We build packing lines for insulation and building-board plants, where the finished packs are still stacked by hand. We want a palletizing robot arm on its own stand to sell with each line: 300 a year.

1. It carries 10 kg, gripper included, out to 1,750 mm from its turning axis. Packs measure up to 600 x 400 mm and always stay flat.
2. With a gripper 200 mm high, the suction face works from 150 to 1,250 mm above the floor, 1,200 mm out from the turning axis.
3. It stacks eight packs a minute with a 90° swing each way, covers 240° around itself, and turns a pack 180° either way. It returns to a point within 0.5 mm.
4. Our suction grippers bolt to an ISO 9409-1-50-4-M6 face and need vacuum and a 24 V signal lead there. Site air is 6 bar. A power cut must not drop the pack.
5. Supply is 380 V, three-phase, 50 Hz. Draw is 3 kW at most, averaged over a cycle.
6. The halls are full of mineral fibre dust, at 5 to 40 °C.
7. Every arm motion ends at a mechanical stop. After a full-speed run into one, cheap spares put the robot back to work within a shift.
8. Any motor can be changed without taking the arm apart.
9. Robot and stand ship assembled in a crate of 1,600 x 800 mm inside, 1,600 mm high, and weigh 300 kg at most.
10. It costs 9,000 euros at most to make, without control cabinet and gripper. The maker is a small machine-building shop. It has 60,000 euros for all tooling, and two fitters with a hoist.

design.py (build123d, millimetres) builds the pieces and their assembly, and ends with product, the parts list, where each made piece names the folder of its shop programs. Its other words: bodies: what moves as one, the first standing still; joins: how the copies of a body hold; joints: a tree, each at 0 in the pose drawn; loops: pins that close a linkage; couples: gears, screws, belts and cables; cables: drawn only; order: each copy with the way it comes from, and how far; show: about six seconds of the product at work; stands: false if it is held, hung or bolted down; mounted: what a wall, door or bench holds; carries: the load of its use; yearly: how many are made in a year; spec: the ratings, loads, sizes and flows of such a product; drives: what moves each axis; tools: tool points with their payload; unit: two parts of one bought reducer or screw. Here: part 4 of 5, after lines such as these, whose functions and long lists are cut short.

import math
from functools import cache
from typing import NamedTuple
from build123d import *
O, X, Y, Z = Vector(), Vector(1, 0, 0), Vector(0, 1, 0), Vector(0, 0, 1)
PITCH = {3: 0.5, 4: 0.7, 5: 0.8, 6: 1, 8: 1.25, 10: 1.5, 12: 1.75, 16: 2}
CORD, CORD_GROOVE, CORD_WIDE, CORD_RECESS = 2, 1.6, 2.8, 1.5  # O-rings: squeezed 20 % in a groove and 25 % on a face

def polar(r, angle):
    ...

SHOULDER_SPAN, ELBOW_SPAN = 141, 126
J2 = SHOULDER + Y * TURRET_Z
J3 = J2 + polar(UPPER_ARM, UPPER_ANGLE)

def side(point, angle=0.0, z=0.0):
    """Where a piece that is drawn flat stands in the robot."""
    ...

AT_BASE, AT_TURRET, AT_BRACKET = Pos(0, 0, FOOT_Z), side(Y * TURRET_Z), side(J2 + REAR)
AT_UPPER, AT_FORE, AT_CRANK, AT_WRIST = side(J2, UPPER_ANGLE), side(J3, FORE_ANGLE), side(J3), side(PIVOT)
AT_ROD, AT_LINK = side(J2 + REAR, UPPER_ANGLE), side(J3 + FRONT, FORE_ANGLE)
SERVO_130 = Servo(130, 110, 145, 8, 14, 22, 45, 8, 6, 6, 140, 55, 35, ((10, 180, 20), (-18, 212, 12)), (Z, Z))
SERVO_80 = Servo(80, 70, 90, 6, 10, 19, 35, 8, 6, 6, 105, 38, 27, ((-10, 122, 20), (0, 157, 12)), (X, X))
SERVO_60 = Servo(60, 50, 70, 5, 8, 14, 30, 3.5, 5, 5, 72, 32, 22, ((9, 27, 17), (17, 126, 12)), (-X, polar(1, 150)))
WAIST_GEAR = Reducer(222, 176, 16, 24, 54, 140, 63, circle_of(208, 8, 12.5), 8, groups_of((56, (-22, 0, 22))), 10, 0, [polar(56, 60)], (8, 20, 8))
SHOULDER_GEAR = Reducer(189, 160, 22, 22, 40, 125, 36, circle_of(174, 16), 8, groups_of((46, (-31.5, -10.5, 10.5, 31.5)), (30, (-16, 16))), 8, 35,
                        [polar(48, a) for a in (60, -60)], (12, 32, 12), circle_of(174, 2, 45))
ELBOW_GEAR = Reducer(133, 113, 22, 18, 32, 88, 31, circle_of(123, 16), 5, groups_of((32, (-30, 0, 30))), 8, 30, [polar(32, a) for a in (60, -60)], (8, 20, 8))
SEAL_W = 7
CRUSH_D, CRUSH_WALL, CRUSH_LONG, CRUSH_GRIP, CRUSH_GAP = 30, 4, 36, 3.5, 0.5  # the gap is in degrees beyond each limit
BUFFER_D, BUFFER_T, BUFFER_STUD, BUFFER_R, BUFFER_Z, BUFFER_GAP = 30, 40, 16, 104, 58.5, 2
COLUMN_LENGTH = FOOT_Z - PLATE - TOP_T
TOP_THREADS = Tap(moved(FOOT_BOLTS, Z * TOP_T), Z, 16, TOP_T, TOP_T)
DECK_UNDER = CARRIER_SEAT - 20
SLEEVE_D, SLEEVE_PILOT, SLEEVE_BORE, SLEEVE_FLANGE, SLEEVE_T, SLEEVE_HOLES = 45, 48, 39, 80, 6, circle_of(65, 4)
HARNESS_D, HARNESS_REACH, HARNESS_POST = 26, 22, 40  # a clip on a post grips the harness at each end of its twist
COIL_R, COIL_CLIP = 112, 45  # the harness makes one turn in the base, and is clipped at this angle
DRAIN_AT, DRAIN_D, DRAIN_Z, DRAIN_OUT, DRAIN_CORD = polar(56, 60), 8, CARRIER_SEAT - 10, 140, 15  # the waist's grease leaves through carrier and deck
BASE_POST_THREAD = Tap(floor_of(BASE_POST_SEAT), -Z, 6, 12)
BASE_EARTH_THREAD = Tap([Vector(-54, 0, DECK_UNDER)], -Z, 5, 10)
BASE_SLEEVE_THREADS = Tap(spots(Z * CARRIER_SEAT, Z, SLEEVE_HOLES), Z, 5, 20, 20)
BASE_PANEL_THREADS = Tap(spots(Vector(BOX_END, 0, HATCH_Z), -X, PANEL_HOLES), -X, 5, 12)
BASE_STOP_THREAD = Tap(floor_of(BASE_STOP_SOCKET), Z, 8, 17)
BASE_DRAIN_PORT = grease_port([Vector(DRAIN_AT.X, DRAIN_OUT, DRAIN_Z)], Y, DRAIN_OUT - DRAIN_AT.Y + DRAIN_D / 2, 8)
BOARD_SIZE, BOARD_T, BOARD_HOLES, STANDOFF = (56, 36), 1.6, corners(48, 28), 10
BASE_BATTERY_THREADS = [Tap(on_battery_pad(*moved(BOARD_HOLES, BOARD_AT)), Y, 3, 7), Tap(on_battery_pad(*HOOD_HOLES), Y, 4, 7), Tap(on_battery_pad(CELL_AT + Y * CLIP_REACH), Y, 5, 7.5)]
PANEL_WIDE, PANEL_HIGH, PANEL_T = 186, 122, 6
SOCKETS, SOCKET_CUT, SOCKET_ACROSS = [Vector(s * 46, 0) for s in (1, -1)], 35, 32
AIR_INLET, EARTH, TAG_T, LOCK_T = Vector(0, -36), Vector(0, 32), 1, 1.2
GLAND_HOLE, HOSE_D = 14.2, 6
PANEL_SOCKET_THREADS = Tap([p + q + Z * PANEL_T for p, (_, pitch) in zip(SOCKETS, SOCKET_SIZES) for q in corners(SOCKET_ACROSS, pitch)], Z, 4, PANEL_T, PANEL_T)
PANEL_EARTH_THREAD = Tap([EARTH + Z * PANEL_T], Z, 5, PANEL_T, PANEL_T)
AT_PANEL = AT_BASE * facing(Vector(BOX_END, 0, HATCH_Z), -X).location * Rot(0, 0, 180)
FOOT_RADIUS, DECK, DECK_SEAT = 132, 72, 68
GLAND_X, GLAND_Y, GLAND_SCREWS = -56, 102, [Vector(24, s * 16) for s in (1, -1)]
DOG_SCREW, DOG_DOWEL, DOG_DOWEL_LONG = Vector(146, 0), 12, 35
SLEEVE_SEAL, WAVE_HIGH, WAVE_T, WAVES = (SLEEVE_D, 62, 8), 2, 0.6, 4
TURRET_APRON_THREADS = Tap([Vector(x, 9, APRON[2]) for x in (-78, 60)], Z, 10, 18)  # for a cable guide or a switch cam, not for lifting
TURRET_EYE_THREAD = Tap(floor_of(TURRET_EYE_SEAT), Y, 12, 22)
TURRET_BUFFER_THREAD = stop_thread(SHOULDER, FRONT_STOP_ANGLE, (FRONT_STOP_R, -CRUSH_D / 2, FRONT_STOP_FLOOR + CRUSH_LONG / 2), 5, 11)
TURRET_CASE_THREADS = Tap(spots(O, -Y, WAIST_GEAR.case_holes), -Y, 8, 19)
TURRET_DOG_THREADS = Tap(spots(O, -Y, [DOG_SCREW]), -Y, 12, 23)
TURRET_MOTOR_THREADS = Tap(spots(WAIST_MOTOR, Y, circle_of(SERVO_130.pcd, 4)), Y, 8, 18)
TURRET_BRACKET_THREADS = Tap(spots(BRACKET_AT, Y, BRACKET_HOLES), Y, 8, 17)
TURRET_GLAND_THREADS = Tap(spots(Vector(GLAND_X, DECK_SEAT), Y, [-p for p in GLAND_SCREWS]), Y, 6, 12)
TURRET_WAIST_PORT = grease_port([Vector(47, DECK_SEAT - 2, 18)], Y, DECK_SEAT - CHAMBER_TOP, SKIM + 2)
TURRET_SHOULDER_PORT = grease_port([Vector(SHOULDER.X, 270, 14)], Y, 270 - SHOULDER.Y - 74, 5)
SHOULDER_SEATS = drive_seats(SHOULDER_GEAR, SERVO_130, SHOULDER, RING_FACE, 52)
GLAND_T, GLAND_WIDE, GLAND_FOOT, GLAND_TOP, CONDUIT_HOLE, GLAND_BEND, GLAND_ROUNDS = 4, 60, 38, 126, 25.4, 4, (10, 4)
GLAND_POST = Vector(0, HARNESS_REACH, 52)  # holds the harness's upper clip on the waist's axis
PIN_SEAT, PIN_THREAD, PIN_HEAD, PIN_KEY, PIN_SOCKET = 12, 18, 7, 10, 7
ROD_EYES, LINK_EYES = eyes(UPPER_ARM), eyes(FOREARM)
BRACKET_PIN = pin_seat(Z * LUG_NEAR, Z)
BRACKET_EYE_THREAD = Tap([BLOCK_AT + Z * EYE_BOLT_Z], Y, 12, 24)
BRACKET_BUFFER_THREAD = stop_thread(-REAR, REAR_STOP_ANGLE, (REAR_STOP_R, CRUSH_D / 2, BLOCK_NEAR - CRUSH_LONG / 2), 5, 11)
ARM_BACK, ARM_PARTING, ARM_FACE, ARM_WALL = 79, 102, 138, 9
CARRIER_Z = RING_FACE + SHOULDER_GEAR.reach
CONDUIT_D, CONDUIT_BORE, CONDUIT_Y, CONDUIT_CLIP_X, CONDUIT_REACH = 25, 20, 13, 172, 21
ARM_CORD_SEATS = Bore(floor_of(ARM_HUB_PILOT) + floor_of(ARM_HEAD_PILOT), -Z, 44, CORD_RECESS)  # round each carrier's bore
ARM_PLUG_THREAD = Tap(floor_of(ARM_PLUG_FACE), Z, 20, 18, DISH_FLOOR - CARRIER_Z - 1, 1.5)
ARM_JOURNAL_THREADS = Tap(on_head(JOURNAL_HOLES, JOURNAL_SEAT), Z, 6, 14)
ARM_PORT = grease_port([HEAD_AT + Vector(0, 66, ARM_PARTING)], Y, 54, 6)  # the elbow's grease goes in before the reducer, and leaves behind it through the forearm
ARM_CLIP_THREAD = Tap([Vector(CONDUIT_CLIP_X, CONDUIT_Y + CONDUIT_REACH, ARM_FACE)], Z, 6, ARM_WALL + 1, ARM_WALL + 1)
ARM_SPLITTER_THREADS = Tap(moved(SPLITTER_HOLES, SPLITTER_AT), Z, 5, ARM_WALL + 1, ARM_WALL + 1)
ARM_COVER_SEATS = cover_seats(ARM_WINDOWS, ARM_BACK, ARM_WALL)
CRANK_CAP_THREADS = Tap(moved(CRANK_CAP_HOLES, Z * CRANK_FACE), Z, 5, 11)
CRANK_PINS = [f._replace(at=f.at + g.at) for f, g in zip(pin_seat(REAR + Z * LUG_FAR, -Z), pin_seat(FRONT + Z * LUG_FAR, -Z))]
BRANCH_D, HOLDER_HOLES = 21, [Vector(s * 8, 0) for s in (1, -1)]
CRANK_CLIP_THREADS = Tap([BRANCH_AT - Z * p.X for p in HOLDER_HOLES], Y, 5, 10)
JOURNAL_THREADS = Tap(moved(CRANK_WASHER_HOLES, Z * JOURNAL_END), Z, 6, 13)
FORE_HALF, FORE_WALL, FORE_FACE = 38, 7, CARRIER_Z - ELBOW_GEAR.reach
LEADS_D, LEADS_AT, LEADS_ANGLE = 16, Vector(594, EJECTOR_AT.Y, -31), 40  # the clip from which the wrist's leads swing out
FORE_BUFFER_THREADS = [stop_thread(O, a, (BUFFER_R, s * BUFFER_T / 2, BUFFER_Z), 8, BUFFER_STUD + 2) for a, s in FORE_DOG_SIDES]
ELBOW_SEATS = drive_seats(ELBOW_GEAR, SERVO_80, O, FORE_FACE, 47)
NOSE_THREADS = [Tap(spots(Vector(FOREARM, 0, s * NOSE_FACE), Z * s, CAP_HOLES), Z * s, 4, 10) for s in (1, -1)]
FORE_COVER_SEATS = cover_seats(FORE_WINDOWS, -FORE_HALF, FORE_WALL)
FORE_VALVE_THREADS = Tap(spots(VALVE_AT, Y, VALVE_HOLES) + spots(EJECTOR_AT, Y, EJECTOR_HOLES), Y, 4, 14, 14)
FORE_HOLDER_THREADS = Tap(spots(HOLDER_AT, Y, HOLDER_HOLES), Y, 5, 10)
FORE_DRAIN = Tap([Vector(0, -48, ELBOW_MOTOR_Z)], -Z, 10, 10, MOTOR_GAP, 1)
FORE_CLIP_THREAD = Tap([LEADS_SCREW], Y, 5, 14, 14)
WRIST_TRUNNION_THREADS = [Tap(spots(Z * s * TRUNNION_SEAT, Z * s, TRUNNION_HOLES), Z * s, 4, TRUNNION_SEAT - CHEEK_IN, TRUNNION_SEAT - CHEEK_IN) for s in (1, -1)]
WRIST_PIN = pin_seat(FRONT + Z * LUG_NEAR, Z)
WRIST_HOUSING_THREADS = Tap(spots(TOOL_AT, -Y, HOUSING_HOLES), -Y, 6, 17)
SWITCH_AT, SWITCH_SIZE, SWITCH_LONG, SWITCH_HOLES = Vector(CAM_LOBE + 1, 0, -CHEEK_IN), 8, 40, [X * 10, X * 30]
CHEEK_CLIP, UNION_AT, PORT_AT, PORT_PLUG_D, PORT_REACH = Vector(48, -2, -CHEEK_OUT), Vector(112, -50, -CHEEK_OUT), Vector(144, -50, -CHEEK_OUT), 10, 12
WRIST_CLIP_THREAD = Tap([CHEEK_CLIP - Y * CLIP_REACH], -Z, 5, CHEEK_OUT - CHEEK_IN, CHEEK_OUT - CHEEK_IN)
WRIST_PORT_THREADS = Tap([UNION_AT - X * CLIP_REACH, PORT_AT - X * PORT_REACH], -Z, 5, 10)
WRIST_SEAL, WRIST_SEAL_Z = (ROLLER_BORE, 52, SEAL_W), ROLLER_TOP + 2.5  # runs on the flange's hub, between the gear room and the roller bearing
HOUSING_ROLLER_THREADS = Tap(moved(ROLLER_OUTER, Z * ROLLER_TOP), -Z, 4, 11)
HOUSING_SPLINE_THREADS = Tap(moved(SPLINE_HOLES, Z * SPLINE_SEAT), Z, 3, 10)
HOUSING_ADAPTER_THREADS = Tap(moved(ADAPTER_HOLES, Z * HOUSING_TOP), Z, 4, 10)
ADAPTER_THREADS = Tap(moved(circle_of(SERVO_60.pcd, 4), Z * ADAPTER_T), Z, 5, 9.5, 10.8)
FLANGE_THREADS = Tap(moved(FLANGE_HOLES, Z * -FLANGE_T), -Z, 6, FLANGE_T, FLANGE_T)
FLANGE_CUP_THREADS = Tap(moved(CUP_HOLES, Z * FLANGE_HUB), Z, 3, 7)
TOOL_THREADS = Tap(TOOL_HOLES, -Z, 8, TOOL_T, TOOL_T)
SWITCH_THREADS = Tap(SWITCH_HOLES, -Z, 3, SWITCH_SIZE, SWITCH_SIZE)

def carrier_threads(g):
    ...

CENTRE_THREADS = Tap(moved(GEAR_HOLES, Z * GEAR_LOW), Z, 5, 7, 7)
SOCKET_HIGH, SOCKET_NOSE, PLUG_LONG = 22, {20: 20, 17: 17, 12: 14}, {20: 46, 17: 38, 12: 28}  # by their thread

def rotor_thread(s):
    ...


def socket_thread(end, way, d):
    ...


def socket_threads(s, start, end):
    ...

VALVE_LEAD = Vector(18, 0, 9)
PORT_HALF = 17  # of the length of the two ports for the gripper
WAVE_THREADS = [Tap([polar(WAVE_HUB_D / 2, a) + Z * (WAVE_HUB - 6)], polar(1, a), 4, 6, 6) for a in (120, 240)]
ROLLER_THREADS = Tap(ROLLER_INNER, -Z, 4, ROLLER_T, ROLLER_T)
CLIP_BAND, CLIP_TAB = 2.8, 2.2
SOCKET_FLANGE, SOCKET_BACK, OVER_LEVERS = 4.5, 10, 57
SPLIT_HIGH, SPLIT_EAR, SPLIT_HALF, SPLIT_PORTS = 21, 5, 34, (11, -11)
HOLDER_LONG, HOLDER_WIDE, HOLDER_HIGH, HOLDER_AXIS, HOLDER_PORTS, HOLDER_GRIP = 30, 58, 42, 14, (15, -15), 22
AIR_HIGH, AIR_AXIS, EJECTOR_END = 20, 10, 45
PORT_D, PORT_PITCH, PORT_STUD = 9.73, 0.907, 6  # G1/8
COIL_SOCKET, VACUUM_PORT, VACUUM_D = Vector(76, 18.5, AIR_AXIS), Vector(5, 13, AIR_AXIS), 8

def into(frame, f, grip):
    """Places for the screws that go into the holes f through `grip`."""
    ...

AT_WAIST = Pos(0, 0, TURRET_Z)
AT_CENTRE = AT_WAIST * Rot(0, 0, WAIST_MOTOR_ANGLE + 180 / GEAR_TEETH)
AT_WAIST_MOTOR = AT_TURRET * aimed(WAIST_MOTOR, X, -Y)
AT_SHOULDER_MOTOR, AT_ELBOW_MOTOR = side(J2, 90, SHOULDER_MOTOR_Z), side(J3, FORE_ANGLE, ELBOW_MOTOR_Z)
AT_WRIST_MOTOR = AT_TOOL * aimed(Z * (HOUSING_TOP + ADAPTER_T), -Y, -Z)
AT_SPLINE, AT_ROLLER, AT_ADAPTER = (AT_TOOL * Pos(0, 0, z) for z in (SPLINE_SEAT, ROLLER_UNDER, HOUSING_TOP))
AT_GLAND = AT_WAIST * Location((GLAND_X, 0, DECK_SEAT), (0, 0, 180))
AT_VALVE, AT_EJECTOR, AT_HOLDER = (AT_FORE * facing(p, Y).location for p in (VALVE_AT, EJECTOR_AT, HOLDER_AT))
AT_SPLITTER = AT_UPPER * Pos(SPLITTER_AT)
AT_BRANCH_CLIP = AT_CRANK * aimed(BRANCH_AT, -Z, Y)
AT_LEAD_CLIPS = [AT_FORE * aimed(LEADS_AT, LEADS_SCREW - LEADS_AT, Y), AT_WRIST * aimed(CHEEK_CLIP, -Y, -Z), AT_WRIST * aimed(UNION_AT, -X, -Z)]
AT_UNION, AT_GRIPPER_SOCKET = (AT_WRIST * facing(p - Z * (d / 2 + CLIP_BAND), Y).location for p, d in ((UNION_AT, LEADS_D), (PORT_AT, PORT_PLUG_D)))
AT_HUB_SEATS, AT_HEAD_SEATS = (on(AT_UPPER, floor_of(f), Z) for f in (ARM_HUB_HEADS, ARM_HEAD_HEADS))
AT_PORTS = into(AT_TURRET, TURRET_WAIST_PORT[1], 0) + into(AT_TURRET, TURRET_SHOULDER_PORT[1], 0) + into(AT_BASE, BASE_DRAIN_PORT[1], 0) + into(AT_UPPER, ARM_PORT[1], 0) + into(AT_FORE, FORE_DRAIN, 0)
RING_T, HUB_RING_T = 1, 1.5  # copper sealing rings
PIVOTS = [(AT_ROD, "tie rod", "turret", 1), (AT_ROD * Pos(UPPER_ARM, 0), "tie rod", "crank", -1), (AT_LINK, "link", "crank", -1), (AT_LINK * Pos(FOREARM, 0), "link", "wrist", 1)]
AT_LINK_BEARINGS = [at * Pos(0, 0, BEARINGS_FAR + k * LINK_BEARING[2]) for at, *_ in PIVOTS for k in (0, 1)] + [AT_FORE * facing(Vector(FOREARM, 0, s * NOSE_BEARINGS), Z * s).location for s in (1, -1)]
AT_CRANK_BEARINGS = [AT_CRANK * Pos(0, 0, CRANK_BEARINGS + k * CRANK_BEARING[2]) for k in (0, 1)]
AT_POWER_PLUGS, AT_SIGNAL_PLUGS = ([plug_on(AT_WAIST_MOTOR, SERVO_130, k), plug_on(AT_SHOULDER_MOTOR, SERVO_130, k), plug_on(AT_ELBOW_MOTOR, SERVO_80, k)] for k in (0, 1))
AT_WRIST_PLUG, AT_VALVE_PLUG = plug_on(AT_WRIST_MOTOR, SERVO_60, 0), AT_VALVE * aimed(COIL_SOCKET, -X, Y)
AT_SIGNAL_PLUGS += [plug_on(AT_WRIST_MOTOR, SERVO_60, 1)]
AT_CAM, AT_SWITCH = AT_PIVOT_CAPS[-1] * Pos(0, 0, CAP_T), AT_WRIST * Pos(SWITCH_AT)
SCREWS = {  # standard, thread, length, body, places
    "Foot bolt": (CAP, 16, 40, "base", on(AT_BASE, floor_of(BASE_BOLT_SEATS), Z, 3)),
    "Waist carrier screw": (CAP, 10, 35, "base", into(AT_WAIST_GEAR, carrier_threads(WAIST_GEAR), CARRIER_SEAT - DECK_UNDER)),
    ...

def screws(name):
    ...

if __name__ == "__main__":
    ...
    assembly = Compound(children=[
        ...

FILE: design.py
        *screws("Link cap screw"),  # Link cap screw
        *screws("Nose cap screw"),  # Nose cap screw
        *screws("Cam screw"),  # Cam screw
        *screws("Elbow case screw"),  # Elbow case screw
        *screws("Elbow motor screw"),  # Elbow motor screw
        *screws("Forearm cover screw"),  # Forearm cover screw
        *screws("Valve screw"),  # Valve screw
        *screws("Holder screw"),  # Holder screw
        *screws("Lead clip screw"),  # Lead clip screw
        *screws("Cheek clip screw"),  # Cheek clip screw
        *screws("Switch screw"),  # Switch screw
        *screws("Trunnion screw"),  # Trunnion screw
        *screws("Housing screw"),  # Housing screw
        *screws("Roller bearing screw"),  # Roller bearing screw
        *screws("Spline screw"),  # Spline screw
        *screws("Adapter screw"),  # Adapter screw
        *screws("Wrist motor screw"),  # Wrist motor screw
        *screws("Wave generator screw"),  # Wave generator screw
        *screws("Set screw"),  # Set screw
        *screws("Cup screw"),  # Cup screw
        *screws("Flange screw"),  # Flange screw
        *screws("Tool plate screw"),  # Tool plate screw
    ])


# ---------------------------------------------------------------- Product
def copies(name, *numbers):
    return [f"{name}-{k}" for k in numbers]


def one(*names):
    return [f"{name}-1" for name in names]


def threads(*taps):
    return [{"male": False, "d": f.d, "pitch": f.pitch, "from": list(p), "to": list(p - f.way * f.depth)} for f in taps for p in f.at]


def thread(male, d, pitch, start, end):
    return [{"male": male, "d": d, "pitch": pitch, "from": [0, 0, start], "to": [0, 0, end]}]


def air_port(male, end):
    return [{"male": male, "d": PORT_D, "pitch": PORT_PITCH, "from": [end * EJECTOR_END, 0, AIR_AXIS], "to": [end * (EJECTOR_END - PORT_STUD - 2 * (not male)), 0, AIR_AXIS]}]


def made(name, material, finish, tapped=()):
    return {name: {"folder": name.lower().replace(" ", "_"), "material": material, "finish": finish, **({"threads": tapped} if tapped else {})}}


def bought(what, material, finish, grams, tapped=()):
    return {"bought": what, "material": material, "finish": finish, "grams": grams, **({"threads": tapped} if tapped else {})}


def servo(name, s, what, grams):
    parts = {"stator": ("aluminium, steel and copper", "black paint", socket_threads(s, 0, s.stator)), "rotor": ("steel and magnets", "bright steel", threads(rotor_thread(s))),
             "brake": ("steel", "black paint", socket_threads(s, s.stator, s.stator + s.brake)), "encoder": ("aluminium", "black paint", socket_threads(s, s.stator + s.brake, 999))}
    return {f"{name} {part}": bought(what, material, finish, g, tapped) for (part, (material, finish, tapped)), g in zip(parts.items(), grams)}


def o_ring(outside):
    return bought(f"O-ring {outside - 2 * CORD} x {CORD}, NBR", "rubber NBR", "black rubber", round(outside / 80, 1))


def copper_ring(d, outside, thickness, grams):
    return bought(f"flat sealing ring DIN 7603 {d} x {outside} x {thickness}, copper, for M{d}", "copper, annealed", "copper", grams)


def standoff(d, flats, length, stud, grams):
    tapped = thread(True, d, PITCH[d], -1.5 * PITCH[d], -stud) + thread(False, d, PITCH[d], length, length - 2 * d)
    return bought(f"brass hexagon spacer M{d}, {length} long with a {stud} mm stud, {flats} across flats", "brass", "brass", grams, tapped)


def reducer(name, g, what, finish, grams, tapped=()):
    return {f"{name} reducer case": bought(what, "alloy steel", finish, grams[0]), f"{name} reducer carrier": bought(what, "alloy steel", "ground steel", grams[1], threads(carrier_threads(g))),
            f"{name} reducer input": bought(what, "case-hardened steel", "ground steel", grams[2], tapped), f"{name} O-ring": o_ring(g.spigot)}


def bearing(name, what, grams):
    return {f"{name} {ring} ring": bought(what, "bearing steel", "ground steel", g) for ring, g in zip(("inner", "outer"), grams)}


def hard_dowel(d, length, grams):
    return bought(f"hardened dowel pin {d} m6 x {length}, steel, ISO 8734", "hardened steel, 60 HRC", "ground steel", grams)


def pull_dowel(gear, grams):
    return bought(f"hardened pull dowel {gear.dowel[0]} m6 x {gear.dowel[1]} with air flat, steel, ISO 8735", "hardened steel, 60 HRC", "ground steel", grams)


def seal(d, outside, width, grams):
    return bought(f"rotary shaft seal {d} x {outside} x {width}, type A, nbr", "rubber NBR", "black rubber", grams)


ORANGE, BLACK, STEEL, IRON, ALLOY, BAR, SHAFT = "#d2591e paint", "black paint", "mild steel S235", "cast iron", "aluminium A356", "aluminium 6061-T6", "alloy steel 42CrMo4"
C45, TOUGH = "steel C45", "structural steel S355"
# The foundry delivers its A356 heat-treated to T6, which the process sheets leave out
WRIST_SET = "strain wave reducer, cup component set 20, 80 to 1, 34 N m, keyed hub bored 14 with two set screw threads"
ROLLER_SET = "bolted crossed roller bearing 35 x 95 x 15, sealed on both sides, static 22.3 kN"
PU = "rubber, polyurethane 90 Shore A"
PIECES = {
    **made("Floor plate", STEEL, BLACK), **made("Column", STEEL, BLACK), **made("Top plate", STEEL, BLACK, threads(TOP_THREADS)),
    **made("Base", IRON, BLACK, threads(BASE_SLEEVE_THREADS, BASE_POST_THREAD, BASE_EARTH_THREAD, BASE_PANEL_THREADS, BASE_STOP_THREAD, BASE_DRAIN_PORT[1], *BASE_BATTERY_THREADS)),
    **made("Stop sleeve", TOUGH, "blackened steel"), **made("Shoulder buffer", TOUGH, ORANGE), **made("Limit cam", STEEL, "blackened steel"), **made("Cable sleeve", C45, "blackened steel"),
    **made("Connector plate", STEEL, "zinc steel", threads(PANEL_SOCKET_THREADS, PANEL_EARTH_THREAD)), **made("Battery board", "FR4", "green"),
    **made("Turret", IRON, ORANGE, threads(TURRET_CASE_THREADS, TURRET_DOG_THREADS, TURRET_MOTOR_THREADS, TURRET_BRACKET_THREADS, TURRET_GLAND_THREADS, TURRET_WAIST_PORT[1], TURRET_SHOULDER_PORT[1],
                                           TURRET_APRON_THREADS, TURRET_EYE_THREAD, TURRET_BUFFER_THREAD, SHOULDER_SEATS["case"], SHOULDER_SEATS["motor"])),
    **made("Waist dog", STEEL, ORANGE), **made("Conduit bracket", STEEL, BLACK), **made("Centre gear", SHAFT, "bright steel"), **made("Waist pinion", SHAFT, "bright steel"),
    **made("Pinion washer", C45, "blackened steel"), **made("Rod bracket", IRON, ORANGE, threads(BRACKET_PIN[1], BRACKET_BUFFER_THREAD, BRACKET_EYE_THREAD)),
    **made("Upper arm", ALLOY, ORANGE, threads(ARM_PLUG_THREAD, ARM_JOURNAL_THREADS, ARM_CLIP_THREAD, ARM_SPLITTER_THREADS, ARM_COVER_SEATS[1], ARM_PORT[1])), **made("Cover", "aluminium 5052-H32", ORANGE),
    **made("Forearm", ALLOY, ORANGE, threads(ELBOW_SEATS["case"], ELBOW_SEATS["motor"], *NOSE_THREADS, FORE_COVER_SEATS[1], FORE_VALVE_THREADS, FORE_HOLDER_THREADS, FORE_DRAIN,
                                             FORE_CLIP_THREAD, *FORE_BUFFER_THREADS)),
    **made("Bell crank", IRON, BLACK, threads(CRANK_CAP_THREADS, CRANK_PINS[1], CRANK_CLIP_THREADS)), **made("Crank journal", SHAFT, "blackened steel", threads(JOURNAL_THREADS)),
    **made("Crank washer", C45, "blackened steel"), **made("Crank cap", BAR, BLACK),
    **made("Tie rod", ALLOY, ORANGE, threads(ROD_EYES["caps"])), **made("Overhead link", ALLOY, ORANGE, threads(LINK_EYES["caps"])),
    **made("Link pin", SHAFT, ORANGE, thread(True, 12, PITCH[12], 0, PIN_THREAD - 4)), **made("Pin spacer", C45, "blackened steel"), **made("Pivot cap", BAR, ORANGE),
    **made("Nose spacer", BAR, "aluminium"), **made("Wrist frame", ALLOY, ORANGE, threads(*WRIST_TRUNNION_THREADS, WRIST_PIN[1], WRIST_HOUSING_THREADS, WRIST_CLIP_THREAD, WRIST_PORT_THREADS)),
    **made("Wrist trunnion", SHAFT, ORANGE),
    **made("Wrist housing", BAR, ORANGE, threads(HOUSING_ROLLER_THREADS, HOUSING_SPLINE_THREADS, HOUSING_ADAPTER_THREADS)), **made("Motor adapter", BAR, "aluminium", threads(ADAPTER_THREADS)),
    **made("Cup ring", STEEL, "blackened steel"), **made("Tool flange", C45, "zinc steel", threads(FLANGE_THREADS, FLANGE_CUP_THREADS)), **made("Tool plate", BAR, "aluminium", threads(TOOL_THREADS)),
    **servo("Main servo", SERVO_130, "AC servo motor 130, 230 V 2.4 kW 7.7 N m at 3000 rpm, with oil seal, 24 V 12 N m brake and absolute encoder", (6200, 2300, 1700, 300)),
    **servo("Elbow servo", SERVO_80, "AC servo motor 80, 230 V 1 kW 3.2 N m, with oil seal, 24 V 4 N m brake and absolute encoder", (2200, 900, 700, 150)),
    **servo("Wrist servo", SERVO_60, "AC servo motor 60, 230 V 400 W 1.27 N m, with oil seal, 24 V 1.3 N m brake and absolute encoder", (850, 330, 380, 90)),
    **reducer("Waist", WAIST_GEAR, "hollow cycloidal reducer 50C, 32.54 to 1, 490 N m", BLACK, (6600, 8000, 900), threads(CENTRE_THREADS)),
    **reducer("Shoulder", SHOULDER_GEAR, "cycloidal reducer 80N, 121 to 1, 784 N m", ORANGE, (4200, 5100, 300)),
    **reducer("Elbow", ELBOW_GEAR, "cycloidal reducer 25N, 121 to 1, 245 N m", ORANGE, (1700, 2100, 180)),
    "Circular spline": bought(WRIST_SET, "cast iron", "grey steel", 130), "Flexspline": bought(WRIST_SET, "alloy steel", "bright steel", 56), "Wave generator": bought(WRIST_SET, "bearing steel", "bright steel", 100, threads(*WAVE_THREADS)),
    "Roller bearing outer ring": bought(ROLLER_SET, "bearing steel", "ground steel", 371), "Roller bearing inner ring": bought(ROLLER_SET, "bearing steel", "ground steel", 249, threads(ROLLER_THREADS)),
    **bearing("Centre bearing", "thin section ball bearing 6812 C3, 60 x 78 x 10, 11.4 kN", (43, 60)), **bearing("Crank bearing", "sealed ball bearing 6008-2RS, 40 x 68 x 15", (70, 120)),
    **bearing("Pivot bearing", "sealed ball bearing 6004-2RS, 20 x 42 x 12", (24, 45)),
    "Sleeve seal": seal(*SLEEVE_SEAL, 22), "Shoulder seal": seal(SHOULDER_GEAR.sleeve, SHOULDER_SEATS["seal"].d, SEAL_W, 18), "Elbow seal": seal(ELBOW_GEAR.sleeve, ELBOW_SEATS["seal"].d, SEAL_W, 16),
    "Wrist seal": seal(*WRIST_SEAL, 18),
    "Sleeve O-ring": o_ring(SLEEVE_PILOT), "Motor O-ring": o_ring(SERVO_130.spigot + 2 * CORD), "Arm O-ring": o_ring(ARM_CORD_SEATS.d), "Drain O-ring": o_ring(DRAIN_CORD),
    "Plug ring": copper_ring(10, 14, RING_T, 0.6), "Hub plug ring": copper_ring(20, 24, HUB_RING_T, 1.8), "Input ring": copper_ring(6, 10, RING_T, 0.4),
    "Pivot shim": bought("shim ring 30 x 42 x 1, steel, DIN 988", "steel", "steel", 5.3), "Crank shim": bought("shim ring 55 x 68 x 1, steel, DIN 988", "steel", "steel", 9.8),
    "Trunnion shim": bought("shim ring 20 x 28 x 1, steel, DIN 988", "steel", "steel", 2.4),
    **{name: bought("hardened washer ISO 7092 8.4 x 15 x 1.6, 300 HV", "hardened steel", colour, 1.5) for name, colour in (("Hub washer", ORANGE), ("Head washer", "blackened steel"))},
    "Dog dowel": hard_dowel(DOG_DOWEL, DOG_DOWEL_LONG, 31), "Waist dowel": pull_dowel(WAIST_GEAR, 6.5), "Hub dowel": pull_dowel(SHOULDER_GEAR, 25), "Head dowel": pull_dowel(ELBOW_GEAR, 6.5),
    "Waist buffer": bought("polyurethane tube 65 x 25, 90 Shore A, cut 56 long", PU, "black rubber", 190),
    "Elbow buffer": bought("polyurethane stop buffer 30 x 40, 80 Shore A, on a steel plate with an M8 stud", "rubber, polyurethane 80 Shore A", "#c8561c plastic", 50, thread(True, 8, PITCH[8], -2, -BUFFER_STUD)),
    "Limit switch": bought("inductive proximity switch 8 x 8 x 40, range 2 mm, 24 V PNP, normally open, with lead", "brass", "nickel", 14, threads(SWITCH_THREADS)),
    "Weld bead": bought("MAG filler wire G3Si1, laid as a 6 mm fillet", STEEL, BLACK, 130),
    "Sleeve bush": bought("slit flanged plastic clip bush 35 x 39 x 16", "acetal (POM)", "grey plastic", 7),
    "Wave spring": {**bought("wave spring washer for a 78 mm bore, 77.6 x 71 x 0.6, four waves, 4.5 high when free, 100 N at 2", "spring steel", "bright steel", 3.6), "flexible": True},
    "Friction shim": bought("diamond-coated friction shim 16 x 32 x 0.15 for strain wave set 20", "steel", "nickel", 0.6),
    "Grease plug": bought("screw plug DIN908 M10x1, steel, hexagon socket 5", STEEL, "zinc steel", 7.3, thread(True, 10, 1, -1.5, -8)),

    "Hub plug": bought("screw plug DIN908 M20x1.5, steel, hexagon socket 10", STEEL, "zinc steel", 42, thread(True, 20, 1.5, -2, -14)),
    "Power plug": bought("keyed motor plug M20, 6 poles, 630 V 28 A, straight", "zinc", "black paint", 90, thread(False, 20, 1, 0, -6)),
    "Encoder plug": bought("keyed encoder plug M12, 8 poles, straight", "PA6", "black plastic", 25, thread(False, 12, 1, 0, -6)),
    "Wrist plug": bought("keyed motor plug M17, 6 poles, 630 V 14 A, straight", "zinc", "black paint", 55, thread(False, 17, 1, 0, -6)),
    "Valve plug": bought("keyed plug M8, 3 poles, 60 V 3 A, angled", "PA6", "black plastic", 8, thread(False, 8, 1, 0, -6)),
    "Gripper socket": bought("keyed cable socket M8, 4 poles, 30 V 3 A, straight, with a twin cable outlet", "PA6", "black plastic", 7), "Vacuum union": bought("push-in straight union for 8 mm tube", "PA6", "black plastic", 8),
    "Power connector": bought("modular rectangular connector size 16B, bulkhead housing with two levers, 6 poles 690 V 40 A, 8 poles 400 V 16 A, 12 poles 250 V 10 A and earth", "aluminium", "grey paint", 290),
    "Signal connector": bought("rectangular connector size 10B, bulkhead housing with two levers, 42 signal poles 250 V 10 A", "aluminium", "grey paint", 180),
    "Air inlet": bought("push-in bulkhead union, 6 mm tube, 10 bar", "brass", "nickel", 28, thread(True, 14, 1, 0, -20)), "Air inlet nut": bought("hex lock nut M14x1", "brass", "nickel", 4, thread(False, 14, 1, 0, 4)),
    "Conduit fitting": bought("hinged straight fitting M25 x 1.5 for 25 mm corrugated conduit, with cable clamp", "PA6", "black plastic", 22, thread(True, 25, 1.5, 0, -10)),
    "Conduit nut": bought("hinged hex lock nut M25x1.5, 32 across flats, 5 high", "PA6", "black plastic", 3, thread(False, 25, 1.5, 0, 5)),
    "Conduit splitter": bought("hinged Y-piece for corrugated conduit, 25 to 2 x 21 mm, with screw ears", "PA6", "black plastic", 50),
    "Conduit clip": bought("rubber-lined P-clip for 25 mm conduit, M6", "zinc steel", "black rubber", 19), "Branch clip": bought("split twin clamp for two 21 mm corrugated conduits", "PA6", "black plastic", 28),
    "Conduit holder": bought("split twin end holder for two 21 mm corrugated conduits, with cable clamps", "PA6", "black plastic", 50),
    "Lead clip": bought("rubber-lined P-clip 16 mm, M5", "zinc steel", "black rubber", 9), "Port clip": bought("rubber-lined P-clip 10 mm, M5", "zinc steel", "black rubber", 7),
    "Harness clip": bought("rubber-lined P-clip 25 mm, M6, tight on a 26 mm bundle", "zinc steel", "black rubber", 19), "Harness post": standoff(6, 10, HARNESS_POST, 10, 30), "Post nut": {"bought": "ISO4032 M6"},
    "Cell clip": bought("rubber-lined P-clip for a 14.5 mm cell, M5", "zinc steel", "black rubber", 9), "Encoder cell": bought("primary cell ER14505, 3.6 V, with lead and keyed plug", "steel", "purple plastic", 19),
    "Grommet": {"bought": "slit oval push-in grommet for a 72 x 26 slot", "material": "rubber EPDM", "finish": "black rubber", "grams": 7},
    "Battery grommet": bought("slit push-in grommet for a 20 mm hole and a 4 mm lead", "rubber EPDM", "black rubber", 4), "Battery cover": bought("flanged plastic hood 100 x 63 x 40", "ABS", "black plastic", 39),
    "Earth tag": bought("crimp ring terminal M5, 2.5 mm2", "copper", "tin", 1.5), "Earth washer": bought("spring lock washer M5, DIN 127 B, 5.1 x 9.2 x 1.2", "zinc steel", "zinc steel", 0.4),
    "Standoff": standoff(3, 5.5, STANDOFF, 6, 2.2),
    "Air valve": bought("pneumatic solenoid valve 3/2, 24 V DC 3 W, open at rest, with 6 mm push-in ports and an M8 socket", "aluminium", "#5a6f96 paint", 110, [socket_thread(COIL_SOCKET, Y, 8)]),
    "Ejector": bought("vacuum ejector, nozzle 1.5, -88 kPa, 63 l/min at 5 bar, ports G1/8", "aluminium", "#1868b0 paint", 95, air_port(False, 1) + air_port(False, -1)),
    "Ejector silencer": bought("exhaust silencer G1/8", "PA6", "#2c4aa0 plastic", 18, air_port(True, 1)), "Ejector inlet": bought("push-in fitting G1/8 for 6 mm tube", "brass", "brass", 22, air_port(True, -1)),
    "Foot dowel": {"bought": "ISO2338 10x24"}, "Bracket dowel": {"bought": "ISO2338 6x20"}, "Tool dowel": {"bought": "ISO2338 6x16"}, "Foot washer": {"bought": "ISO7089 M16"},
    "Wave generator washer": bought("mudguard washer 5.3 x 20 x 1.2", "steel", "zinc steel", 2.8),
    **{name: {"bought": f"{standard} M{d}x{length}"} for name, (standard, d, length, *_) in SCREWS.items()},
}
for painted in ("Hub screw", "Shoulder case screw", "Elbow case screw", "Rod cap screw", "Link cap screw", "Trunnion screw"):
    PIECES[painted]["finish"] = ORANGE

HUB_WASHERS, HEAD_WASHERS = copies("Hub washer", *range(1, len(AT_HUB_SEATS) + 1)), copies("Head washer", *range(1, len(AT_HEAD_SEATS) + 1))
BODIES = {
    "base": [],
    "turret": one("Turret", "Waist reducer case", "Waist O-ring", "Centre bearing outer ring", "Wave spring", "Sleeve seal", "Motor O-ring", "Waist dog", "Conduit bracket", "Conduit fitting", "Conduit nut",
                  "Rod bracket", "Shoulder reducer case", "Shoulder O-ring", "Shoulder seal", "Post nut") + ["Harness post-2", "Harness clip-2"]
    + [c for name in ("Main servo stator", "Main servo brake", "Main servo encoder", "Power plug", "Encoder plug", "Bracket dowel", "Dog dowel", "Shoulder buffer", "Grease plug", "Plug ring") for c in copies(name, 1, 2)],
    "centre gear": one("Waist reducer input", "Centre gear", "Centre bearing inner ring"),
    "waist rotor": one("Main servo rotor", "Waist pinion", "Pinion washer"),
    "shoulder rotor": ["Main servo rotor-2", "Shoulder reducer input-1", "Input ring-1"],
    "upper arm": one("Upper arm", "Shoulder reducer carrier", "Elbow reducer carrier", "Hub plug", "Hub plug ring", "Conduit clip", "Conduit splitter", "Crank journal", "Crank washer")
    + copies("Arm O-ring", 1, 2, 3) + copies("Cover", 1, 2) + copies("Crank bearing inner ring", 1, 2) + copies("Hub dowel", 1, 2) + copies("Head dowel", 1, 2) + HUB_WASHERS + HEAD_WASHERS
    + ["Grease plug-4", "Plug ring-4"],
    "forearm": one("Forearm", "Elbow reducer case", "Elbow O-ring", "Elbow seal", "Elbow servo stator", "Elbow servo brake", "Elbow servo encoder", "Conduit holder", "Air valve", "Ejector", "Ejector silencer", "Ejector inlet", "Nose spacer")
    + one("Valve plug", "Lead clip", "Limit cam") + ["Power plug-3", "Encoder plug-3", "Grease plug-5", "Plug ring-5"] + copies("Elbow buffer", 1, 2) + copies("Cover", 3, 4, 5) + copies("Grommet", 1, 2)
    + copies("Pivot cap", 5, 6) + copies("Pivot shim", 5, 6) + copies("Pivot bearing outer ring", 9, 10),
    "elbow rotor": one("Elbow servo rotor", "Elbow reducer input") + ["Input ring-2"],
    "crank": one("Bell crank", "Crank shim", "Crank cap", "Branch clip") + copies("Crank bearing outer ring", 1, 2),
    "tie rod": one("Tie rod"),
    "link": one("Overhead link"),
    "wrist": one("Wrist frame", "Wrist housing", "Motor adapter", "Wrist servo stator", "Wrist servo brake", "Wrist servo encoder", "Circular spline", "Roller bearing outer ring", "Wrist seal")
    + one("Wrist plug", "Vacuum union", "Port clip", "Gripper socket", "Limit switch") + ["Encoder plug-4"] + copies("Lead clip", 2, 3) + copies("Wrist trunnion", 1, 2) + copies("Trunnion shim", 1, 2) + copies("Pivot bearing inner ring", 9, 10),
    "wrist rotor": one("Wrist servo rotor", "Wave generator", "Wave generator washer"),
    "flange": one("Tool flange", "Friction shim", "Flexspline", "Cup ring", "Roller bearing inner ring", "Tool dowel", "Tool plate"),
}
for k, (_, eye, lug, _) in enumerate(PIVOTS, 1):
    BODIES[eye] += [f"Pivot cap-{k}", f"Pivot shim-{k}"] + copies("Pivot bearing outer ring", 2 * k - 1, 2 * k)
    BODIES[lug] += [f"Link pin-{k}", f"Pin spacer-{k}"] + copies("Pivot bearing inner ring", 2 * k - 1, 2 * k)
for name, (*_, body, places) in SCREWS.items():
    BODIES[body] += copies(name, *range(1, len(places) + 1))

JOINS = [["Column-1", "Floor plate-1", "weld"], ["Weld bead-1", "Column-1", "weld"], ["Top plate-1", "Column-1", "weld"],  # 6 mm MAG fillets all round
         *[[c, "Top plate-1", "press"] for c in copies("Foot dowel", 1, 2)], *[[c, "Turret-1", "press"] for c in copies("Bracket dowel", 1, 2)], ["Tool dowel-1", "Tool flange-1", "press"],
         ["Encoder cell-1", "Cell clip-1", "clamp"], *[[c, "Forearm-1", "press"] for c in copies("Grommet", 1, 2)],
         ["Sleeve seal-1", "Turret-1", "press"], ["Shoulder seal-1", "Turret-1", "press"], ["Elbow seal-1", "Forearm-1", "press"], ["Wrist seal-1", "Wrist housing-1", "press"],
         *[[c, "Turret-1", "press"] for c in copies("Dog dowel", 1, 2)], ["Waist dowel-1", "Waist reducer carrier-1", "press"],
         *[[c, "Shoulder reducer carrier-1", "press"] for c in copies("Hub dowel", 1, 2)], *[[c, "Elbow reducer carrier-1", "press"] for c in copies("Head dowel", 1, 2)],
         *[[c, "Cable sleeve-1", "press"] for c in copies("Sleeve bush", 1, 2)], ["Waist buffer-1", "Stop sleeve-1", "press"], ["Battery grommet-1", "Base-1", "press"],
         ["Vacuum union-1", "Lead clip-3", "clamp"], ["Gripper socket-1", "Port clip-1", "clamp"],
         ["Centre bearing inner ring-1", "Waist reducer input-1", "press"]]


def hinge(name, on_body, moves, at, axis, **more):
    return {"name": name, "type": "hinge", "on": on_body, "moves": moves, "at": list(at.position), "axis": list(axis), **more}


NEAR, FAR = -Y, Y
JOINTS = [
    hinge("waist", "base", "turret", AT_WAIST, Z, range=[-140, 140]),
    # The controller limits shoulder and elbow together: the forearm stays between 104 degrees below and 22 above the horizon, and the tool above the floor.
    # Buffers are met beyond the limits: the waist's at 159 degrees, the shoulder's at -0.5 and 141.5, the elbow's at -2 and 128.
    hinge("shoulder", "turret", "upper arm", side(J2, 0, CARRIER_Z), FAR, range=[0, SHOULDER_SPAN], after={"elbow": 34}),
    hinge("elbow", "upper arm", "forearm", side(J3, 0, FORE_FACE), NEAR, range=[0, ELBOW_SPAN], after={"shoulder": 99}),
    hinge("crank pivot", "upper arm", "crank", AT_CRANK_BEARINGS[1], NEAR),
    hinge("rod pivot", "turret", "tie rod", AT_LINK_BEARINGS[1], NEAR),
    hinge("link pivot", "crank", "link", AT_LINK_BEARINGS[5], NEAR),
    hinge("wrist pivot", "forearm", "wrist", AT_WRIST, NEAR),
    hinge("flange", "wrist", "flange", AT_ROLLER, Z, range=[-360, 360]),
    hinge("centre gear", "turret", "centre gear", AT_CENTRE, Z),
    hinge("waist rotor", "turret", "waist rotor", AT_WAIST_MOTOR, Z),
    hinge("shoulder rotor", "turret", "shoulder rotor", AT_SHOULDER_MOTOR, FAR),
    hinge("elbow rotor", "forearm", "elbow rotor", AT_ELBOW_MOTOR, NEAR),
    hinge("wrist rotor", "wrist", "wrist rotor", AT_WRIST_MOTOR, Z),
]


def put(what, way=None, travel=0):
    return {"put": what if isinstance(what, list) else [what if what[0] == "@" or what[-1].isdigit() else f"{what}-1"], **({"from": list(way), "travel": travel} if way else {})}


def fit(name, *numbers, past=0):
    """Screws go in along their own axes, some of them down the flutes of a motor that is `past` long."""
    _, _, length, _, places = SCREWS[name]
    numbers = numbers or range(1, len(places) + 1)
    return put(copies(name, *numbers), Plane(places[numbers[0] - 1]).z_dir, length + 5 + past)


def group(name, *steps):
    return {"group": name, "steps": list(steps)}


def servo_unit(name, k=1):
    return [f"{name} {part}-{k}" for part in ("stator", "rotor", "brake", "encoder")]


def rings(name, k):
    return [f"{name} {ring} ring-{k}" for ring in ("outer", "inner")]


def eye_steps(k, screw):
    return [put(rings("Pivot bearing", 2 * k - 1), NEAR, 40), put(rings("Pivot bearing", 2 * k), NEAR, 30), put(f"Pivot shim-{k}", NEAR, 10), put(f"Pivot cap-{k}", NEAR, 10),
            fit(screw, *range(4 * ((k - 1) % 2) + 1, 4 * ((k - 1) % 2) + 5))]


def arm_drive(name, motor, dowel, k):
    """The reducer goes in from the near side; seal, and motor with input gear, from the far side, where they are changed with the arm left on."""
    return [group(f"{name} reducer", put(one(f"{name} reducer case", f"{name} reducer carrier")), put(copies(dowel, 1, 2), NEAR, 25), put(f"{name} O-ring", FAR, 50)),
            put(f"@{name} reducer", NEAR, 35), fit(f"{name} case screw"),
            group(f"{name} motor", put(motor), put(f"{name} reducer input", NEAR, 45), put(f"Input ring-{k}", NEAR, 10), fit(f"{name} input screw")),
            put(f"{name} seal", FAR, 60), put(f"@{name} motor", FAR, 125), fit(f"{name} motor screw", past=170 * (name == "Elbow"))]


def plugs(*numbers):
    way = Plane(AT_PORTS[numbers[0] - 1]).z_dir
    return [put(copies("Plug ring", *numbers), way, 15), put(copies("Grease plug", *numbers), way, 15)]


FORE_OUT, FORE_UP = Plane(AT_FORE).x_dir, Plane(AT_FORE).y_dir
ORDER = [
    put("Floor plate"), put("Column", Z, 50), put("Weld bead", Z, COLUMN_LENGTH + 10), put("Top plate", Z, 50), put(copies("Foot dowel", 1, 2), Z, 20),
    group("centre", put("Waist reducer input"), put("Centre gear", Z, 40), fit("Centre gear screw"), put(rings("Centre bearing", 1), Z, 20)),
    group("waist reducer", put(one("Waist reducer case", "Waist reducer carrier")), put("Waist dowel", -Z, 20), put("Waist O-ring", Z, 20)),
    group("sleeve", put("Cable sleeve"), put("Sleeve O-ring", Z, 140)),
    group("base", put("Base"), put("Drain O-ring", Z, 10), *plugs(3)),
    group("waist", put("Turret"), put("Wave spring", -Z, 70), put("@centre", -Z, 70), put("@waist reducer", -Z, 50), fit("Waist case screw"), put(copies("Dog dowel", 1, 2), -Z, 25),
          put("Waist dog", -Z, 25), fit("Dog screw"), put("@base", -Z, 70), fit("Waist carrier screw"), put("Sleeve seal", Z, 20), put("@sleeve", -Z, 290), fit("Sleeve screw"),
          put("Sleeve bush-1", -Z, 20), put("Sleeve bush-2", Z, 20), put("Harness post", -Z, 15), put("Harness clip", -Z, 15), fit("Harness clip screw"), put("Earth tag-2", -Z, 10), put("Earth washer-2", -Z, 10), fit("Earth screw", 2)),
    put("@waist", Z, 40), put(copies("Foot washer", 1, 2, 3, 4), Z, 10), fit("Foot bolt"), put("Stop sleeve", Z, 45), fit("Stop screw"), put("Waist buffer", Z, 60),
    group("conduit bracket", put("Conduit bracket"), put("Harness post-2", X, 15), put("Post nut", -X, 15), put("Harness clip-2", X, 15), fit("Top clip screw")),
    put("@conduit bracket", Z, 20), fit("Conduit bracket screw"), put("Conduit fitting", -X, 20), put("Conduit nut", X, 15),
    put(copies("Bracket dowel", 1, 2), Z, 15), put("Rod bracket", Z, 20), fit("Bracket screw"), put(copies("Shoulder buffer", 1, 2), NEAR, 45), fit("Buffer screw", 1, past=CRUSH_D), fit("Buffer screw", 2, past=CRUSH_D),
    group("waist motor", put(servo_unit("Main servo")), put("Waist pinion", -Z, 45), put("Pinion washer", -Z, 10), fit("Pinion screw"), put("Motor O-ring", -Z, 60)),
    put("@waist motor", Z, 80), fit("Waist motor screw"),
    *arm_drive("Shoulder", servo_unit("Main servo", 2), "Hub dowel", 1), *plugs(1, 2),
    group("upper arm", put("Upper arm"), put(copies("Cover", 1, 2), FAR, 10), fit("Arm cover screw"), put(copies("Arm O-ring", 1, 2), FAR, 10), *plugs(4)),
    put("@upper arm", NEAR, 35), put(HUB_WASHERS, NEAR, 15), fit("Hub screw"), put("Hub plug ring", NEAR, 20), put("Hub plug", NEAR, 20),
    group("forearm", put("Forearm"), *plugs(5), *arm_drive("Elbow", servo_unit("Elbow servo"), "Head dowel", 2),
          *[put(f"Elbow buffer-{k}", Plane(into(AT_FORE, f, 0)[0]).z_dir, BUFFER_STUD + 5) for k, f in enumerate(FORE_BUFFER_THREADS, 1)],
          put("Pivot cap-6", FAR, 10), put("Limit cam", FAR, 10), fit("Cam screw"), put("Pivot shim-6", NEAR, 80), put(rings("Pivot bearing", 10), NEAR, 80), put("Nose spacer", NEAR, 70), put(rings("Pivot bearing", 9), NEAR, 25),
          put("Pivot shim-5", NEAR, 10), put("Pivot cap-5", NEAR, 10), fit("Nose cap screw"), put(copies("Cover", 3, 4, 5), FAR, 10), fit("Forearm cover screw"),
          put(copies("Grommet", 1, 2), FORE_UP, 25), put("Air valve", FORE_UP, 20), group("ejector", put("Ejector"), put("Ejector silencer", FORE_OUT, 12), put("Ejector inlet", -FORE_OUT, 12)),
          put("@ejector", FORE_UP, 20), fit("Valve screw"), put("Conduit holder", FORE_UP, 20), fit("Holder screw"), put("Valve plug", FAR, 10), put("Lead clip", FORE_UP, 20), fit("Lead clip screw")),
    put("@forearm", FAR, 30), put(HEAD_WASHERS, NEAR, 22), fit("Head screw"), put("Arm O-ring-3", NEAR, 10), put("Crank journal", NEAR, 20), fit("Journal screw"),
    group("crank", put("Bell crank"), put(rings("Crank bearing", 1), NEAR, 45), put(rings("Crank bearing", 2), NEAR, 30)),
    put("@crank", NEAR, 50), put("Crank washer", NEAR, 15), fit("Crank washer screw"), put("Crank shim", NEAR, 15), put("Crank cap", NEAR, 15), fit("Crank cap screw"),
    put("Branch clip", Z, 20), fit("Branch clip screw"),
    group("wrist motor", put(servo_unit("Wrist servo")), put("Wave generator", -Z, 25), put("Wave generator washer", -Z, 10), fit("Wave generator screw"), fit("Set screw", 1), fit("Set screw", 2)),
    group("union", put("Lead clip-3"), put("Vacuum union", Z, 30)), group("port", put("Port clip"), put("Gripper socket", Z, 30)),
    group("tool flange", put("Tool flange"), put("Tool dowel", -Z, 15)),
    group("flange drive", put("Wrist housing"), put("Wrist seal", Z, 50), put(rings("Roller bearing", 1), -Z, 10), fit("Roller bearing screw"), put("@tool flange", -Z, 35), fit("Flange screw"),
          put("Friction shim", Z, 50), put(one("Circular spline", "Flexspline"), Z, 50), fit("Spline screw"), put("Cup ring", Z, 45), fit("Cup screw"),
          put("Motor adapter", Z, 15), fit("Adapter screw")),
    group("wrist", put("Wrist frame"), put("@flange drive", -Z, 200), fit("Housing screw"), put("@wrist motor", Z, 220), fit("Wrist motor screw", past=130),
          put("Wrist plug", FAR, 60), put("Limit switch", NEAR, 10), fit("Switch screw"), put("Lead clip-2", FAR, 10), put("@union", FAR, 10), put("@port", FAR, 10), fit("Cheek clip screw")),
    put("@wrist", X, 100), put("Trunnion shim-1", NEAR, 35), put("Wrist trunnion-1", NEAR, 45), fit("Trunnion screw", *range(1, 7)),
    put("Trunnion shim-2", FAR, 35), put("Wrist trunnion-2", FAR, 45), fit("Trunnion screw", *range(7, 13)),
    group("tie rod", put("Tie rod"), *eye_steps(1, "Rod cap screw"), *eye_steps(2, "Rod cap screw"), put("Pin spacer-1", FAR, 15), put("Pin spacer-2", NEAR, 15)),
    put("@tie rod", Plane(AT_ROD).y_dir, 80), put("Link pin-1", NEAR, 70), put("Link pin-2", FAR, 70),
    group("link", put("Overhead link"), *eye_steps(3, "Link cap screw"), *eye_steps(4, "Link cap screw"), put("Pin spacer-3", NEAR, 15), put("Pin spacer-4", FAR, 15)),
    put("@link", Z, 80), put("Link pin-3", FAR, 70), put("Link pin-4", NEAR, 70),
    put("Tool plate", -Z, 20), fit("Tool plate screw"),
    {"put": ["Power plug-1"], "path": [list(-Z * 10), list(X * 30), list(Z * 140)]},
    *[put(f"Power plug-{k}", Plane(at).z_dir, 10) for k, at in enumerate(AT_POWER_PLUGS[1:], 2)],
    *[put(f"Encoder plug-{k}", Plane(at).z_dir, 10) for k, at in enumerate(AT_SIGNAL_PLUGS, 1)],
    put(one("Conduit clip", "Conduit splitter"), NEAR, 20), fit("Conduit clip screw"), fit("Splitter screw"),
    group("connector plate", put("Connector plate"), put(one("Power connector", "Signal connector"), -X, 20), fit("Connector screw"), put("Air inlet", -X, 25), put("Air inlet nut", X, 25),
          put("Earth tag", X, 10), put("Earth washer", X, 10), fit("Earth screw", 1)),
    put("@connector plate", -X, 40), fit("Panel screw"),
    group("cell", put("Cell clip"), put("Encoder cell", X, 40)),
    put("Battery grommet", FAR, 15), put(copies("Standoff", 1, 2, 3, 4), FAR, 15), put("@cell", FAR, 20), fit("Cell clip screw"), put("Battery board", FAR, 10), fit("Board screw"),
    put("Battery cover", FAR, 40), fit("Battery cover screw"),
]

# Electrics. The cabinet takes 380 V 50 Hz, three phases, through a 16 A breaker and a 6 kVA transformer. It holds the four servo drives, their fuses, the contactors,
#   and the two-channel stop button, which drops the drives' supply and the brakes. A fence with an interlocked gate keeps people from the links.
#   Rails: 3 x 230 V 15 A from the transformer to the drives (4.9 kW with all axes at their ratings, 3 kW over a cycle, twice the rating for seconds);
#          24 V 5 A, fused, for brakes, valve and gripper; 5 V 1 A from the drives for the encoders;
#          3.6 V 0.4 mA from the cell, fused on the battery board, which keeps the encoders' turn counts; air at 6 bar.
#   Waist, shoulder: 2.4 kW drive each, 10 A rated and 26 A peak; 4 x 1.5 + 2 x 0.75 mm2 from the power connector's six 40 A poles to motor and 0.9 A brake.
#   Elbow: 1 kW drive, 5.7 A and 15 A. Flange: 400 W drive, 2.8 A and 8 A. 6 x 0.75 mm2 each, from six of its 16 A poles to motor and 0.5 or 0.3 A brake.
#   The four brakes take eight of its 10 A poles.
#   Encoders: three screened pairs each (5 V, data, cell) from the signal connector to their drive's serial input.
#   Valve: 24 V 0.13 A output of the controller, one pair. It is open at rest and is switched on to let go, so the ejector keeps the load when the power fails.
#   Gripper: four cores (24 V, 0 V, its vacuum switch's input and the limit switch's) and the vacuum hose end on the wrist's far cheek; what lies beyond is its maker's.
#   Limit switch: 24 V 10 mA, on three cores from the gripper's socket. Its output holds a relay in the stop circuit, so a broken lead stops the robot too.
#   Earth: from the power connector to a screw on the connector plate and on to one in the base, and by a core of each power cable to its motor's frame.
#   Harness: eleven unspliced lines, made on the bench with their plugs. The plugs are straight, 26 across at most, and go up the sleeve's 39 bore one at a time,
#          the largest first; the wrist's, 23 at most, pass the forearm's 26 mm slots. Bushes, grommets, conduits, their fitting and their holders are slit or split,
#          and are closed round the lines afterwards. All are torsion lines for 360 degrees a metre: between its two clips the harness is 0.6 m long,
#          and the waist twists it by 230. Its first half turn lets the connector plate come out 150 mm.
#   Conduits: the seven lines to the arm pack into 17.6 mm of a 20 mm bore, the wrist's five into 14.2 of 16.5. The branches' free loops are 450 and 430 long
#          before the crank and 630 and 580 behind it; in no pose need they bend under a radius of 70 and 64.
#   Cables are drawn up to the conduit that they run in
def lay(d, finish, *stations):
    """A cable through (body, frame, point, direction); where the direction is left out it runs on smoothly."""
    points = [(frame * Pos(p)).position for _, frame, p, *_ in stations]
    through = []
    for k, (body, frame, _, *way) in enumerate(stations):
        way = (frame * Pos(way[0])).position - frame.position if way else (points[k + 1] - points[k]).normalized() + (points[k] - points[k - 1]).normalized()
        through.append([body, list(points[k]), list(way.normalized())])
    return {"d": d, "finish": finish, "through": through}


def up_the_sleeve(socket, x, y, *aside):
    """From a point behind the connector plate, once round the base and up the sleeve to the turret's clip, x and y off the harness's middle."""
    level = DECK_UNDER - HARNESS_POST - CLIP_BAND - HARNESS_D / 2
    coil = [(Vector(-140, -52, level), -25), *((polar(COIL_R, a) + Z * level, a + 90) for a in (-90, -20, COIL_CLIP - 4, COIL_CLIP + 4)), (Vector(-20, COIL_R + 4, 60), 185), (Vector(-108, 56, 42), 270), (Vector(-52, 0, 34), 0)]
    return [("base", AT_PANEL, socket, -Z), *aside, *(("base", AT_BASE * Location(p, (0, 0, heading)), (0, y, -x), X) for p, heading in coil), ("base", AT_BASE, (x, y, 86), Z),
            *(("turret", AT_WAIST, (x, y, DECK_SEAT + GLAND_POST.Z + s * 8), Z) for s in (-1, 1))]


def pole(k, across, up):
    return SOCKETS[k] + Vector(across, up, PANEL_T - SOCKET_BACK)


def plugged(body, at, thread):
    return body, at, Z * PLUG_LONG[thread], -Z


def to_conduit(d, finish, socket, in_sleeve, in_conduit, *aside):
    """A line for the arm, as far as the turret's conduit fitting."""
    across, up = in_conduit
    return lay(d, finish, *up_the_sleeve(socket, *in_sleeve, *aside), ("turret", AT_GLAND, (GLAND_T - 10, -across, GLAND_Y + up), X))


def out_of_holder(k, across, up):
    return "forearm", AT_HOLDER, (HOLDER_LONG / 2, HOLDER_PORTS[k] + across, HOLDER_AXIS + up), X


def branch(k, to_crank, from_crank, to_holder):
    """A conduit from the splitter through the clip on the crank to the holder on the forearm, with the points of its two free loops."""
    free = lambda points: [("crank", AT_CRANK, *p) for p in points]
    held = lambda body, at: [(body, at, (s * HOLDER_LONG / 2, HOLDER_PORTS[k], HOLDER_AXIS), X) for s in (-1, 1)]
    return lay(BRANCH_D, CONDUIT, ("upper arm", AT_SPLITTER, (SPLIT_HALF, SPLIT_PORTS[k], SPLIT_HIGH), X), *free(to_crank), *held("crank", AT_BRANCH_CLIP),
               *free(from_crank), ("forearm", AT_FORE, *to_holder), *held("forearm", AT_HOLDER))


def through_forearm(start, z):
    """From the conduit holder down into the forearm, and up again behind the ejector."""
    return [start, *(("forearm", AT_FORE, (x, y, z), (10, rise, 0)) for x, y, rise in ((200, 65, -2), (275, 39, -5.5), (335, 10, -3), (436, 1, 2), (492, 27, 5.5)))]


def over_the_pivot(across, up):
    """From the forearm's clip in a free loop outside the far cheek to the clip on that cheek; it keeps slack at the forearm's top limit."""
    held = Vector(across, 0, CLIP_BAND + LEADS_D / 2 + up)
    return [*(("forearm", AT_LEAD_CLIPS[0], held + Y * s * 6, Y) for s in (-1, 1)), ("forearm", AT_FORE, (658, 36 + up, -90 + across), (4, 0, -3)),
            ("forearm", AT_FORE, (740, 33 + up, -98 + across), (6.5, -6.7, 3.7)), *(("wrist", AT_WRIST, CHEEK_CLIP + Vector(s * 6, up, across - CLIP_BAND - LEADS_D / 2), X) for s in (-1, 1))]


SHEATH, CONDUIT, HOSE = "black rubber", "black plastic", "#2a78d0 plastic"
CONDUIT_Z = ARM_FACE + CLIP_BAND + CONDUIT_D / 2
CELL_SOCKET, BACKUP_SOCKET, SOCKET_TOP = Vector(-8, -10), Vector(0, 9), BOARD_T + 6  # on the battery board
CABLES = [
    lay(10, SHEATH, *up_the_sleeve(pole(0, 0, -34), 2, 7.7), plugged("turret", AT_POWER_PLUGS[0], 20)),  # waist motor and brake
    lay(6, SHEATH, *up_the_sleeve(pole(1, -10, 4), -6.4, 7.7), ("turret", AT_WAIST, (-35, 15, 205), Z), plugged("turret", AT_SIGNAL_PLUGS[0], 12)),  # waist encoder
    lay(10, SHEATH, *up_the_sleeve(pole(0, 10, -34), 7.1, -3.7), ("turret", AT_WAIST, (40, 16, 175), (8, 5.5, 2)), ("turret", AT_WAIST, (80, 76, 174)), plugged("turret", AT_POWER_PLUGS[1], 20)),  # shoulder motor and brake
    lay(6, SHEATH, *up_the_sleeve(pole(1, 6, -26), 9.1, 4.1), ("turret", AT_WAIST, (33, 16, 158), (9, 4, 1)), ("turret", AT_WAIST, (68, 52, 148)), ("turret", AT_WAIST, (92, 120, 145)),
        plugged("turret", AT_SIGNAL_PLUGS[1], 12)),  # shoulder encoder
    to_conduit(7, SHEATH, pole(0, 9, 15), (-1.1, -9.4), (-3.3, 4.1)),  # elbow motor and brake
    to_conduit(6, SHEATH, pole(1, -10, -26), (-7.1, -7), (-5.4, -2)),  # elbow encoder
    to_conduit(7, SHEATH, pole(0, 6, 33), (-9.5, -0.9), (0.2, -5.3)),  # flange motor and brake
    to_conduit(6, SHEATH, pole(1, 8, 9), (-3.8, 2.3), (5.7, -0.6)),  # flange encoder
    to_conduit(HOSE_D, HOSE, AIR_INLET + Z * (PANEL_T - 20), (-0.9, -2.9), (3.2, 4.8), ("base", AT_BASE, (-206, 0, 47), (7, -2.5, 7))),
    to_conduit(4, SHEATH, pole(1, 10, 16), (4.4, -10.1), (0.8, 0.4)),  # gripper signals
    to_conduit(3, SHEATH, pole(1, -10, 9), (-10.1, 4.1), (5.2, -5.1)),  # valve coil
    lay(CONDUIT_D, CONDUIT, ("turret", AT_GLAND, (GLAND_T + 22, 0, GLAND_Y), X), ("turret", AT_WAIST, (-153, -28, 152), (-6, -6, -4)), ("turret", AT_WAIST, (-162, -142, 101), (5, -8, -2)),
        ("turret", AT_WAIST, (-63, -234, 93), (7.7, -5.5, -0.4)), ("turret", AT_WAIST, (68, -270, 87), (3, 1, 0)), ("turret", AT_WAIST, (134, -218, 119), (3.3, 6.4, 6)),
        ("upper arm", AT_UPPER, (50, 24, CONDUIT_Z + 20), (7.4, -3.7, -4.5)), ("upper arm", AT_UPPER, (CONDUIT_CLIP_X - 8, CONDUIT_Y, CONDUIT_Z), X), ("upper arm", AT_UPPER, (360, 10, CONDUIT_Z), X),
        ("upper arm", AT_SPLITTER, (-SPLIT_HALF, 0, SPLIT_HIGH), X)),
    branch(0, [((-8, 75, 285), (-1.5, 10.5, 1)), ((-23, 115, 282), (-5, 8, -2.5))],
           [((-183, 214, -91), (3.5, -1, -9.5)), ((-133, 176, -146), (7.5, -6.5, -2))], ((-7, 99, -43), (6, -3, 7))),  # to the elbow's motor
    branch(1, [((14, 77, 284), (-2, 11.5, 1.5)), ((-12, 140, 269), (-4.5, 7, -5.5))],
           [((-154, 208, -49), (0, -3.5, -9.5)), ((-116, 154, -110), (7, -7, -2))], ((-27, 89, -42), (4, 0.5, 10))),  # to the wrist
    lay(7, SHEATH, out_of_holder(0, -3, 0), ("forearm", AT_FORE, (132, 80, -66), -Z), plugged("forearm", AT_POWER_PLUGS[2], 20)),  # elbow motor and brake
    lay(6, SHEATH, out_of_holder(0, 3.5, 0), ("forearm", AT_FORE, (128, 72, -74), (0, -1, -3)), plugged("forearm", AT_SIGNAL_PLUGS[2], 12)),  # elbow encoder
    lay(7, SHEATH, *through_forearm(out_of_holder(1, 3.6, -0.5), -18.4), ("forearm", AT_FORE, (546, 49, -19)), *over_the_pivot(-2.9, 3.1), ("wrist", AT_WRIST, (87, 8, -68), (7.5, 3, 5.5)),
        plugged("wrist", AT_WRIST_PLUG, 17)),  # flange motor and brake
    lay(6, SHEATH, *through_forearm(out_of_holder(1, -2.3, -3.4), -11.8), ("forearm", AT_FORE, (546, 45, -14)), *over_the_pivot(-3.4, -3.3), ("wrist", AT_WRIST, (101, 7, -84), (7, 6.5, 2.5)),
        ("wrist", AT_WRIST, (122, 50, -42), (2, 9, 4)), ("wrist", AT_WRIST, (118, 114, -42), (1, 9, 2.5)), plugged("wrist", AT_SIGNAL_PLUGS[3], 12)),  # flange encoder
    lay(4, SHEATH, *through_forearm(out_of_holder(1, -5, 0.8), -6.6), ("forearm", AT_FORE, (546, 42, -9)), *over_the_pivot(1, -5.7), ("wrist", AT_WRIST, (104, -7, -62), X), ("wrist", AT_GRIPPER_SOCKET, (-1.5, 0, PORT_HALF), -Z)),  # gripper signals
    lay(3, SHEATH, ("wrist", AT_SWITCH, (SWITCH_LONG, 0, SWITCH_SIZE / 2), X), ("wrist", AT_WRIST, (108, -6, -42), (9.5, -0.5, -2)), ("wrist", AT_WRIST, (134, -2, -56), (7.5, -4.5, -5)),
        ("wrist", AT_GRIPPER_SOCKET, (2, 0, PORT_HALF), -Z)),  # limit switch
    lay(VACUUM_D, SHEATH, ("forearm", AT_EJECTOR, VACUUM_PORT, Y), *over_the_pivot(3.8, -0.3), ("wrist", AT_WRIST, (102, -10, -69), (8, -7, -0.8)), ("wrist", AT_UNION, Z * PORT_HALF, -Z)),  # vacuum
    lay(HOSE_D, SHEATH, out_of_holder(1, -1.2, 3.9), ("forearm", AT_FORE, (190, 73, 8)), ("forearm", AT_FORE, (290, 49, 11)), ("forearm", AT_VALVE, (-28.5, 0, AIR_AXIS), X)),
    lay(3, SHEATH, out_of_holder(1, 3.4, 4.5), ("forearm", AT_FORE, (180, 76, -22)), ("forearm", AT_FORE, (290, 52, -29)), ("forearm", AT_VALVE_PLUG, VALVE_LEAD, -X)),  # valve coil
    lay(HOSE_D, HOSE, ("forearm", AT_VALVE, (13, 0, AIR_HIGH + 5), X), ("forearm", AT_VALVE, (71, 0, AIR_HIGH + 4), X), ("forearm", AT_EJECTOR, (-77, 0, AIR_AXIS), X)),
